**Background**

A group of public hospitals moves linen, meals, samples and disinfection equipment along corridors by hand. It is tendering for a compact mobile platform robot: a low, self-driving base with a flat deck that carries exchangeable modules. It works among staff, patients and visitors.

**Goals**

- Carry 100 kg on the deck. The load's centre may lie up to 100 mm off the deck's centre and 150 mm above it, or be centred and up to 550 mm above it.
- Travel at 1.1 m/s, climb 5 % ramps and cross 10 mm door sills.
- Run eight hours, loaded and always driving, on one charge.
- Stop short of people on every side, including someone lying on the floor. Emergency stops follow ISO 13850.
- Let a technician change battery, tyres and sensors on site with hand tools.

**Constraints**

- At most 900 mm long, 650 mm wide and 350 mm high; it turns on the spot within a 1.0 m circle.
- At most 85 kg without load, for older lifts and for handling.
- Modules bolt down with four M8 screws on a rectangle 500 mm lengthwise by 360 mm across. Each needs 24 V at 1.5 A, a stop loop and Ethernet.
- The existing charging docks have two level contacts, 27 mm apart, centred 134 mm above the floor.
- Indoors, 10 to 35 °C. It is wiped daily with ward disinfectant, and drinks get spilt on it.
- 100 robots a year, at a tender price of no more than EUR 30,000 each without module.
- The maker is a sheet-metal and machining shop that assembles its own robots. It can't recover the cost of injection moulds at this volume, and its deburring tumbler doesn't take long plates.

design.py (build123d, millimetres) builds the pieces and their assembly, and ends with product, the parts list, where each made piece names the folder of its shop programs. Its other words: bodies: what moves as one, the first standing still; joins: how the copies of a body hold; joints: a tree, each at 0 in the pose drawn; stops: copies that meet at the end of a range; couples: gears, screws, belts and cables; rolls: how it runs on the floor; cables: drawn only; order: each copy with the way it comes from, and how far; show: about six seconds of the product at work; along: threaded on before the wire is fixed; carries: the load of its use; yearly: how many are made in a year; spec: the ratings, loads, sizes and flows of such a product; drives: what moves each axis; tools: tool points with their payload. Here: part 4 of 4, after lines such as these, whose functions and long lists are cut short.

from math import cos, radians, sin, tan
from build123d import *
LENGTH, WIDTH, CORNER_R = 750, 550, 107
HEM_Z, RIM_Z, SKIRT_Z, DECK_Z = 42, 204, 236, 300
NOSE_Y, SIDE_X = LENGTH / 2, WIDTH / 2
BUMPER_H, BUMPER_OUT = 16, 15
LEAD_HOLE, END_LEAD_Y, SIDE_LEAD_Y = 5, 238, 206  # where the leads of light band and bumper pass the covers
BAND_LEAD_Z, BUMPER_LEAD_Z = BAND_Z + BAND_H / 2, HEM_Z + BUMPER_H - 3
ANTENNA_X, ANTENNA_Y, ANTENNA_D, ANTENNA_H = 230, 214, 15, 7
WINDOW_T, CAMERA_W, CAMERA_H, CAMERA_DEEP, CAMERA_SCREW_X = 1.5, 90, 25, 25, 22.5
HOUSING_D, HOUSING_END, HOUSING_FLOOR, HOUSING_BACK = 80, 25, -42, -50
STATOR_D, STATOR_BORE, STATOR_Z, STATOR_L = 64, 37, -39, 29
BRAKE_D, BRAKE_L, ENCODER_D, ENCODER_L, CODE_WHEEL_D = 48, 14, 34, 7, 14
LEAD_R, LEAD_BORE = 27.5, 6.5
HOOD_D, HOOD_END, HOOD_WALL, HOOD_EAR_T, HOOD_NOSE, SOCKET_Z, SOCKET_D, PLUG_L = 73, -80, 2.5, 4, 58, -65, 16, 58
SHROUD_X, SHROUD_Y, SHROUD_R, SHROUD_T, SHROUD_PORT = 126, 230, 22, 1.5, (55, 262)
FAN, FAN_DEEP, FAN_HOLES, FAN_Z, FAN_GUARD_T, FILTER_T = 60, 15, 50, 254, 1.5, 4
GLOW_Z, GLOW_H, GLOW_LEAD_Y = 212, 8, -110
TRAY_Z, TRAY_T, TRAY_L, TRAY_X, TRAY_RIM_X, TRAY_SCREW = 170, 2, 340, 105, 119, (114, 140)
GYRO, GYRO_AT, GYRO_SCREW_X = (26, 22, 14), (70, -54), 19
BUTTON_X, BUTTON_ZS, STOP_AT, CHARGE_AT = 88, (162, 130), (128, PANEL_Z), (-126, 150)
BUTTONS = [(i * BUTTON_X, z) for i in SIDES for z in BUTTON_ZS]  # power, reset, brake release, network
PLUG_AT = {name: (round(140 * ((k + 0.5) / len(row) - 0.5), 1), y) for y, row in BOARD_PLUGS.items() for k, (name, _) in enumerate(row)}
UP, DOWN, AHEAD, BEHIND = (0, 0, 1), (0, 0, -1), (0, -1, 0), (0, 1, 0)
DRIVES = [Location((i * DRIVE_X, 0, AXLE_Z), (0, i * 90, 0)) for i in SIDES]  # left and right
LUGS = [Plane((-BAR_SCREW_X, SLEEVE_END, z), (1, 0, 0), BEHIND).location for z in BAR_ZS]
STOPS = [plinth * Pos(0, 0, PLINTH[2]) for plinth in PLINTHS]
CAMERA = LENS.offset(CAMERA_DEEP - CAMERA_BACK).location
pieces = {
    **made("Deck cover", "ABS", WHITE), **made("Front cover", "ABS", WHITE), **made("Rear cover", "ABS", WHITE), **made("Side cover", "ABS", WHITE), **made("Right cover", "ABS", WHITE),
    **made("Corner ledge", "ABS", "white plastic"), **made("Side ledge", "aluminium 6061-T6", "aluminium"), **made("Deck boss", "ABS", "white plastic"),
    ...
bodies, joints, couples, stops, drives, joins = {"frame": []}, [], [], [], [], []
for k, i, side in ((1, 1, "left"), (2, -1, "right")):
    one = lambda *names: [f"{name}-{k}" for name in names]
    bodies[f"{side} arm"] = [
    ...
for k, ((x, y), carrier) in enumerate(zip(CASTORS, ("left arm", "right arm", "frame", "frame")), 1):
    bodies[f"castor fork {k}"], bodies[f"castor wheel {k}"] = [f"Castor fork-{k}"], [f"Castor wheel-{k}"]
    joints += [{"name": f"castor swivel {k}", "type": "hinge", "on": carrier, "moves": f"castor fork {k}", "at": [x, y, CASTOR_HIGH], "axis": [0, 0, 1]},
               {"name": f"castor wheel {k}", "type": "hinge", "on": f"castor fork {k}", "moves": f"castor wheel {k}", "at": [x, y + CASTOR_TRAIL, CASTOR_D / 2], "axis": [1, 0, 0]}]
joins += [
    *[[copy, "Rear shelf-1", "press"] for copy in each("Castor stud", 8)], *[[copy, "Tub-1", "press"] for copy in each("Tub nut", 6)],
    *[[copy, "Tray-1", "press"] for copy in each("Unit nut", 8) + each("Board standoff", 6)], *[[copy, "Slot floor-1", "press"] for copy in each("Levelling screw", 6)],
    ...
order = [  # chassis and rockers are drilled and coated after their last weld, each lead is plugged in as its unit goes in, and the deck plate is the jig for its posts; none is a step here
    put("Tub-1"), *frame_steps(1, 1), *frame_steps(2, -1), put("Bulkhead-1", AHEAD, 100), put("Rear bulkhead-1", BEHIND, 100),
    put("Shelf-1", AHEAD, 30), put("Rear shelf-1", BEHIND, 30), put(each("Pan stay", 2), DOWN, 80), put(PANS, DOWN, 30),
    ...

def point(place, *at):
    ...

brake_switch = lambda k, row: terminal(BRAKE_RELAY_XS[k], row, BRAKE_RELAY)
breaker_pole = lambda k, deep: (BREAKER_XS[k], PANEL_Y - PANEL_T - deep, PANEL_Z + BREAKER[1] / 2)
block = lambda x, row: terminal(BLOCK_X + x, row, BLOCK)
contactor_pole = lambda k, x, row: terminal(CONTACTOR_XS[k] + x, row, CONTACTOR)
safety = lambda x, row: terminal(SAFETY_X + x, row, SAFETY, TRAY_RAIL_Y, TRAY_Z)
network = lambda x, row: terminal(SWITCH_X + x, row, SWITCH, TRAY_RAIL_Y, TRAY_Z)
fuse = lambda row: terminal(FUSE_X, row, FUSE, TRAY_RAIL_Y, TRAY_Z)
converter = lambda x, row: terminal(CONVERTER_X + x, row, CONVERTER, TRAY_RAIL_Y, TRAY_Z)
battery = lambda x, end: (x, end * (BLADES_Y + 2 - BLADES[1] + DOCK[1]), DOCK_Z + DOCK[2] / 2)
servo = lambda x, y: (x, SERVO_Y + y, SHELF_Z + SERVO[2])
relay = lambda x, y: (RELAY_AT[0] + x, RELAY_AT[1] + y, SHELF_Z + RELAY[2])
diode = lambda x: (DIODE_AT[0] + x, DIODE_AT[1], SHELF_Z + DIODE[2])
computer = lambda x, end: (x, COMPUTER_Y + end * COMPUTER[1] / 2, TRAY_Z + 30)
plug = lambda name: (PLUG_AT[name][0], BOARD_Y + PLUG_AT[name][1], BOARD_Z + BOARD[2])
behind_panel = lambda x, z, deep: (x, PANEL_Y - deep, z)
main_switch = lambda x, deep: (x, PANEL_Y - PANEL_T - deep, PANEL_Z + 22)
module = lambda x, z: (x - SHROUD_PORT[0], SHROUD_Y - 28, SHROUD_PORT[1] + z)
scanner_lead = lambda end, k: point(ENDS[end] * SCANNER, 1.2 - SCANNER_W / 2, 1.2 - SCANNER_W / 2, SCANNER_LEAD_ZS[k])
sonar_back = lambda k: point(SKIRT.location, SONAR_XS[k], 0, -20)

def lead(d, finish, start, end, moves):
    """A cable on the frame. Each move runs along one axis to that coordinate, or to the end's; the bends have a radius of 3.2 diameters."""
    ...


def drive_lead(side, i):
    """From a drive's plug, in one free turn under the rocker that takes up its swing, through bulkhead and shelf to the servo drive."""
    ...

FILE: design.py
def inner_leads(side, drive):
    """Motor, brake and encoder to the back of the drive's socket."""
    axial, socket_y = [round(v) for v in drive.z_axis.direction * -1], 8 - HOOD_NOSE
    on = lambda at, way: [f"{side} arm", list(point(drive, *at)), list(way)]
    return [{"d": 4.5, "finish": ORANGE, "through": [on((0, -LEAD_R, STATOR_Z), axial), on((0, -LEAD_R, HOUSING_BACK), axial), on((0, -LEAD_R - 15, SOCKET_Z), AHEAD), on((0, socket_y, SOCKET_Z), AHEAD)]},
            {"d": 2.5, "finish": BLACK, "through": [on((5, 0.5 - BRAKE_D / 2, SOCKET_Z + 3), AHEAD), on((5, socket_y, SOCKET_Z + 3), AHEAD)]},
            {"d": 2.5, "finish": GREY, "through": [on((-5, 0.7 - ENCODER_D / 2, SOCKET_Z - 3), AHEAD), on((-5, socket_y, SOCKET_Z - 3), AHEAD)]}]


RED, BLACK, GREY, BLUE, YELLOW, ORANGE = (f"{colour} rubber" for colour in ("red", "black", "grey", "blue", "yellow", "orange"))

# Rails
#   25.6 V main, 50 A: the pack's own 60 A fuse, rear battery socket, main breaker, main switch, distribution block; 6 mm2 single cores. No lead leaves the pack unfused.
#   25.6 V motors, 38 A peak: block, contactors 1 and 2 in series, servo drive; 6 mm2 single cores along the right side of the tub.
#   24 V regulated, 6 A, from the converter on the 10 A logic breaker: computer with camera and gyroscope (1.6 A), network switch (0.2 A), interface board (1.0 A), module socket (1.5 A, behind its own electronic fuse),
#   and safety controller with scanners, the coils of contactors and brake relays, the servo drive's logic and the brakes (1.7 A). 5 V, 1 A, made on the interface board: its controller and the ultrasonic heads.
#   The power button pulls the converter's enable low, and the board then holds it. The board lets go after a shutdown, or at a tenth of the charge; nothing then draws current.
#   24 V brakes, 0.5 A: brake relay 1 switches its plus and brake relay 2 its minus, on their way to the servo drive's isolated brake outputs. Either relay alone closes both brakes, and nothing bypasses them.
#   29.2 V charging, 20 A, by the front battery socket and the pack's own 25 A fuse: upper bar, charging relay, lower bar; or the rear socket, by 2.5 mm2 cores along the left side of the tub
#   and the charging diode. Bars and socket are dead to the touch, and the socket also wakes a flat battery. Both breakers are reset from outside.
# Loads and inputs
#   Each motor (19 A peak), brake and encoder: one channel of the servo drive, by a hybrid cable (3 x 1.5 mm2 and 9 signals) and three leads in the drive cover.
#   Safety controller, 22 of 24 inputs: stop buttons (4, with the left one in series with the right one), bumpers (4), scanners (4), the module's stop loop (2), mirror contacts of contactors (2) and brake relays (2), reset, the brake button (2)
#   and the charging pilot; the last two lock the drives out. 11 of 12 outputs: contactors (2), torque off (2), brake relays (2), quick stop, scanner fields (4).
#   Its speed monitor reads both encoders, passed on by the servo drive, and picks the fields by speed and direction; the docking field holds only under 0.1 m/s.
#   In a stop the motors brake at 1.5 m/s2. At standstill, or at once if the speed doesn't fall so, the outputs drop: the motors lose power and the brakes close.
#   At each start each motor pulls against its closed brake while the speed monitor watches; a brake that slips, or a mirror contact that sticks, bars the start.
#   The brake button frees the brakes for pushing only while it is held, the motors are cut and no stop button is down.
#   Light strips, fan and charging relay: low-side switches on the interface board. Power button and ultrasonic heads: its inputs. Servo drive and battery: its CAN bus.
#   CAN and RS-232 have a twin TVS diode at each header.
#   Camera, gyroscope, speaker, antennas and the board's RS-232 line: computer. Scanners, safety controller, computer, module and rear socket: network switch.
#   The fan blows filtered air into the core; it passes down over battery and bays and leaves by the pans.
# Mean power, loaded and always driving: 106 W of the loads above, 6 W lost in the converter and 59 W for rolling at 1.1 m/s; nine tenths of 1536 Wh last 8.1 h.
# The leads cross the bulkheads only in grommets or over edge guards, and keep 3 mm from the chassis' bare steel.
# They end in keyed plugs or ferrules, have slack at the covers, the scanners and the tray, and are tied to adhesive mounts every 100 mm; plugs, slack and ties aren't drawn
cables = [
    *inner_leads("left", DRIVES[0]), *inner_leads("right", DRIVES[1]),
    drive_lead("left", 1), drive_lead("right", -1),
    lead(5, RED, battery(16, 1), breaker_pole(0, 28), "y208 x68 z178 x y z"),  # battery plus
    lead(5, BLACK, battery(-16, 1), block(-18, -1), "y208 z174 x y z"),  # battery minus
    lead(5, RED, breaker_pole(0, 10), main_switch(-12, 10), "z186 x z"),  # main breaker to main switch
    lead(5, RED, main_switch(12, 28), block(10, 1), "z182 x y z"),  # main switch to block
    lead(5, RED, block(22, 1), breaker_pole(1, 28), "z186 x y z"),  # block to logic breaker
    lead(3, RED, breaker_pole(1, 10), converter(2, 1), "z182 x-12 y192 z246 x y z"),  # converter supply, plus
    lead(5, RED, block(-16, 1), contactor_pole(0, -4, 1), "z178 x z"),  # block to contactor 1
    lead(5, RED, contactor_pole(0, 12, -1), contactor_pole(1, 12, -1), "z178 x z"),  # contactor 1 to 2
    lead(5, RED, contactor_pole(1, 0, 1), servo(-20, -10), "z190 y224 x-111 z156 y-244 x-56 y x z"),  # motor plus
    lead(5, BLACK, block(-8, -1), servo(-8, -22), "z174 y276 x-111 z138 y-256 z174 y x z"),  # motor minus
    lead(5, RED, point(LUGS[0], 10, 0, 12), relay(0, -8), "y-312 x z182 y z"),  # upper bar
    lead(5, RED, relay(8, 6), battery(-26, -1), "z174 x y-228 z y"),  # charging plus
    lead(5, BLACK, point(LUGS[1], 10, 0, 12), battery(26, -1), "y-336 x z174 y-224 z y"),  # lower bar
    lead(4, RED, behind_panel(CHARGE_AT[0], CHARGE_AT[1] + 5, 28), diode(8), "y296 z126 x111 z156 y-192 x36 y-236 x y z"),  # charging socket, plus
    lead(4, RED, diode(-8), battery(-13, -1), "z156 x-40 z182 x z y"),  # charging diode
    lead(4, BLACK, behind_panel(CHARGE_AT[0], CHARGE_AT[1] - 5, 28), battery(13, -1), "y304 z110 x111 y192 z y-224 x y"),  # charging socket, minus
    lead(3, YELLOW, behind_panel(CHARGE_AT[0] - 7, CHARGE_AT[1], 28), safety(-50, 1), "y196 z190 x y168 z214 y192 z242 y z"),  # charging pilot
    lead(3, YELLOW, brake_switch(0, 1), safety(30, 1), "z183 y253 x10 y193 z245 y x z"),  # brake relay 1: coil, mirror contact and 24 V
    lead(3, YELLOW, brake_switch(1, 1), safety(10, 1), "z190 y224 x y176 z242 y z"),  # brake relay 2: coil, mirror contact and 0 V
    lead(3, RED, brake_switch(0, -1), servo(-26, 28), "z194 x108 y-192 x-4 y z146 x z"),  # brake supply, plus
    lead(3, BLACK, brake_switch(1, -1), servo(30, 28), "z190 x128 y192 x108 y-220 z146 y x z"),  # brake supply, minus
    lead(3, YELLOW, behind_panel(*BUTTONS[2], 34), safety(-30, 1), "y308 z190 x-44 z166 y188 z246 x-96 y x z"),  # brake release button, both contacts
    lead(4, YELLOW, servo(24, 6), safety(-10, -1), "z150 y-224 x-24 y-196 z246 x y z"),  # logic supply, torque off and quick stop
    lead(4, YELLOW, servo(8, 6), safety(-20, -1), "z194 x y-172 z246 y z"),  # both encoders to the speed monitor
    lead(4, BLACK, block(18, -1), converter(14, 1), "z194 y184 z246 y x z"),  # converter supply, minus
    lead(3, GREY, converter(-16, -1), plug("hold"), "z246 x29 y28 x y z"),  # converter enable
    lead(4, BLACK, converter(4, -1), plug("supply"), "z250 x108 y x z"),  # board supply
    lead(4, BLACK, converter(-14, 0.5), safety(46, 0.5), "z254 x z"),  # safety supply
    lead(4, BLACK, converter(16, -1), computer(62, 1), "z244 y-56 z x y"),  # computer supply
    lead(3, BLACK, converter(-14, 0), network(8, 0), "z246 x z"),  # switch supply
    lead(3, BLACK, converter(-8, 1), fuse(1), "z242 x z"),  # converter to the module fuse
    lead(3, BLACK, fuse(-1), module(5, 3), "z242 y118 z x y"),  # module supply
    lead(3, YELLOW, module(-5, 3), safety(-10, 0.5), "y160 x-84 y x z"),  # module's stop loop
    lead(4, BLUE, module(0, -5), network(-8, 0.5), "y168 z218 x z250 y z"),  # module
    lead(4, BLUE, scanner_lead(0, 1), network(8, -0.5), "x72 y-188 x z254 y z"),  # front scanner
    lead(4, YELLOW, scanner_lead(0, 0), safety(10, -1), "x64 y-276 x31 y-196 z254 y x z"),  # front scanner
    lead(4, BLUE, scanner_lead(1, 1), network(-8, 1), "x-46 y216 z250 y x z"),  # rear scanner
    lead(4, YELLOW, scanner_lead(1, 0), safety(-20, 1), "x y188 z246 y z"),  # rear scanner
    lead(4, BLUE, behind_panel(*BUTTONS[3], 28), network(8, 1), "y300 z194 x y192 z246 y z"),  # rear network socket
    lead(4, BLUE, computer(33, 1), network(8, -1), "y44 x68 z246 x y z"),  # computer
    lead(4, BLUE, safety(36, -1), network(-8, -1), "z246 x z"),  # safety controller
    lead(4, BLACK, point(CAMERA, CAMERA_W / 2, 0, -CAMERA_DEEP / 2), computer(30, -1), "x80 y-248 x4 y-188 z226 x z y"),  # camera
    lead(3, YELLOW, point(STOPS[0], 0, 0, -42), safety(50, 1), "y188 x65 z242 y132 x y z"),  # rear stop button
    lead(3, YELLOW, point(STOPS[1], 0, 0, -42), safety(-40, -1), "x-112 z190 y-176 x-60 z250 y x z"),  # right stop button
    lead(3, YELLOW, point(STOPS[2], 0, 0, -42), safety(0, -1), "x112 y172.5 x86 z272 x y z"),  # left stop button, joined in series with the right one at the terminals
    lead(3, YELLOW, behind_panel(*BUTTONS[1], 34), safety(40, 1), "y304 z194 x44 y168 z246 y132 x y z"),  # reset button
    lead(3, YELLOW, contactor_pole(0, -12, -1), safety(20, 1), "z174 y196 x-48 z242 x y z"),  # coil and mirror contact 1
    lead(3, YELLOW, contactor_pole(1, -12, -1), safety(0, 1), "z186 x-42 y209 x-64 z250 y x z"),  # coil and mirror contact 2
    lead(3, YELLOW, (SIDE_X, -END_LEAD_Y, BUMPER_LEAD_Z), safety(20, -1), "x252 z197 y-184 x z242 y z"),  # front bumper
    lead(3, YELLOW, (-SIDE_X, END_LEAD_Y, BUMPER_LEAD_Z), safety(-40, 1), "x-240 z196 y184 x-60 z222 x z242 y z"),  # rear bumper
    lead(3, GREY, behind_panel(*BUTTONS[0], 34), plug("power button"), "y304 x-40 y192 z210 x-104 y28 x y z"),  # power button
    lead(3, GREY, servo(8, 28), plug("servo"), "z166 y-216 x28 z221 x y z"),  # CAN to the servo drive
    lead(3, GREY, battery(0, -1), plug("battery"), "y-200 z162 x36 z210 x y z"),  # CAN to the battery
    lead(3, GREY, relay(-8, 6), plug("relay"), "z190 x0 y-176 z210 y x z"),  # relay coil
    lead(3, GREY, computer(PLUG_AT["computer"][0], 1), plug("computer"), "y-64 z222 y z"),  # RS-232
    lead(3, BLACK, (*GYRO_AT, TRAY_Z + GYRO[2]), computer(46, 1), "z x y"),  # gyroscope
    lead(3, GREY, sonar_back(0), plug("sonar 1"), "y-344 z278 x-112 z242 y-248 z265 x52 y x-84 z242 x z"),  # ultrasonic head
    lead(3, GREY, sonar_back(1), plug("sonar 2"), "y-252 z282 x52 z259 y x z"),  # ultrasonic head
    lead(3, GREY, sonar_back(2), plug("sonar 3"), "y-256 z282 x58 z259 y-68 z226 x20 y x z"),  # ultrasonic head
    lead(3, GREY, sonar_back(3), plug("sonar 4"), "y-344 z278 x112 z242 y-252 z265 x58 y x84 z210 x z"),  # ultrasonic head
    lead(3, BLACK, (FAN / 2, SHROUD_Y - 9, FAN_Z - 14), plug("fan"), "x44 y172 x-16 y28 x y z"),  # fan
    lead(3, BLACK, (-FAN / 2, 9 - SHROUD_Y, FAN_Z - 14), computer(-30, -1), "x-52 y-200 z y-176 x y"),  # speaker
    lead(3, BLACK, (SHROUD_X, GLOW_LEAD_Y, GLOW_Z + GLOW_H / 2), plug("glow front"), "x80 y-72 x y z"),  # slot light
    lead(3, BLACK, (-SHROUD_X, -GLOW_LEAD_Y, GLOW_Z + GLOW_H / 2), plug("glow rear"), "x-104 y28 x-12 y x z"),  # slot light
    lead(3, BLACK, (SIDE_X, -END_LEAD_Y, BAND_LEAD_Z), plug("band front"), "x252 y-188 z177 x132 z197 x z222 y z"),  # light band
    lead(3, BLACK, (-SIDE_X, END_LEAD_Y, BAND_LEAD_Z), plug("band rear"), "x-240 y192 z194 x-40 y216 z246 y28 z222 x y z"),  # light band
    lead(3, BLACK, (SIDE_X, SIDE_LEAD_Y, BAND_LEAD_Z), plug("band left"), "x172 z197 y184 x100 y72 x y z"),  # light band
    lead(3, BLACK, (-SIDE_X, -SIDE_LEAD_Y, BAND_LEAD_Z), plug("band right"), "x-240 z196 y-184 x-80 y28 x y z"),  # light band
    lead(2.5, BLACK, (ANTENNA_X, ANTENNA_Y, RIM_Z - 12), computer(56, -1), "z174 x120 y188 x100 z194 y-156 z218 y-176 x z y"),  # antenna
    lead(2.5, BLACK, (-ANTENNA_X, -ANTENNA_Y, RIM_Z - 12), computer(-56, -1), "z182 x-104 y-192 x z y"),  # antenna
]

SWIVELS = [f"castor swivel {k}" for k in range(1, 5)]
# It is rated for indoor floors with slopes to 5 % and sills to 10 mm, which it crosses forward; the load's centre lies within 100 mm of the deck's and up to 150 mm above it, or centred up to 550 mm.
# So loaded, no castor lifts under 2.3 m/s2; the brakes give 1.6, and 1.9 with the rolling drag. From rest, a sill takes at most 550 N of the motors' 680, and a grip of 0.6.
# The scanners pass over anything lower than 220 mm, which only the bumpers find. Where people may lie or kneel in its way, the speed monitor holds it to 0.1 m/s, or 0.9 J:
# 50 ms of delay then take 5 mm, and braking 3.3 mm, of the edge's 15.
product = {
    "name": "Compact mobile platform robot",
    "yearly": 100,
    "pieces": pieces, "bodies": bodies, "joins": joins, "joints": joints, "couples": couples, "stops": stops, "drives": drives, "cables": cables, "order": order,
    "rolls": {"along": list(AHEAD), "wheels": [["left wheel", "Tyre-1"], ["right wheel", "Tyre-2"], *[[f"castor wheel {k}", f"Castor wheel-{k}"] for k in range(1, 5)]]},
    "tools": [{"on": "Deck plate-1", "at": [0, 0, DECK_Z], "payload_kg": 100}],
    "carries": [{"on": ["Deck plate-1"], "newtons": 1000}],
    "show": [
        {"light": True, "seconds": 0.4}, {"move": {"roll": 600}, "seconds": 2}, {"move": dict.fromkeys(SWIVELS, 180), "seconds": 0.8},
        {"move": {"roll": 0}, "seconds": 2}, {"move": dict.fromkeys(SWIVELS, 0), "seconds": 0.8}],
    "spec": {
        "size": [LENGTH + 2 * BUMPER_OUT, WIDTH + 2 * BUMPER_OUT, DECK_Z],
        "grams": 70000,
        "loads": [{"on": "Stop button-1", "newtons": 300, "way": list(AHEAD)}, {"on": "Side ledge-2", "newtons": 200, "way": [-1, 0, 0]},  # a blow and a kick
                  {"joint": "left wheel", "newton_metres": 25.5}],
        "volts": 25.6, "watts": 171, "run_hours": 8},
}
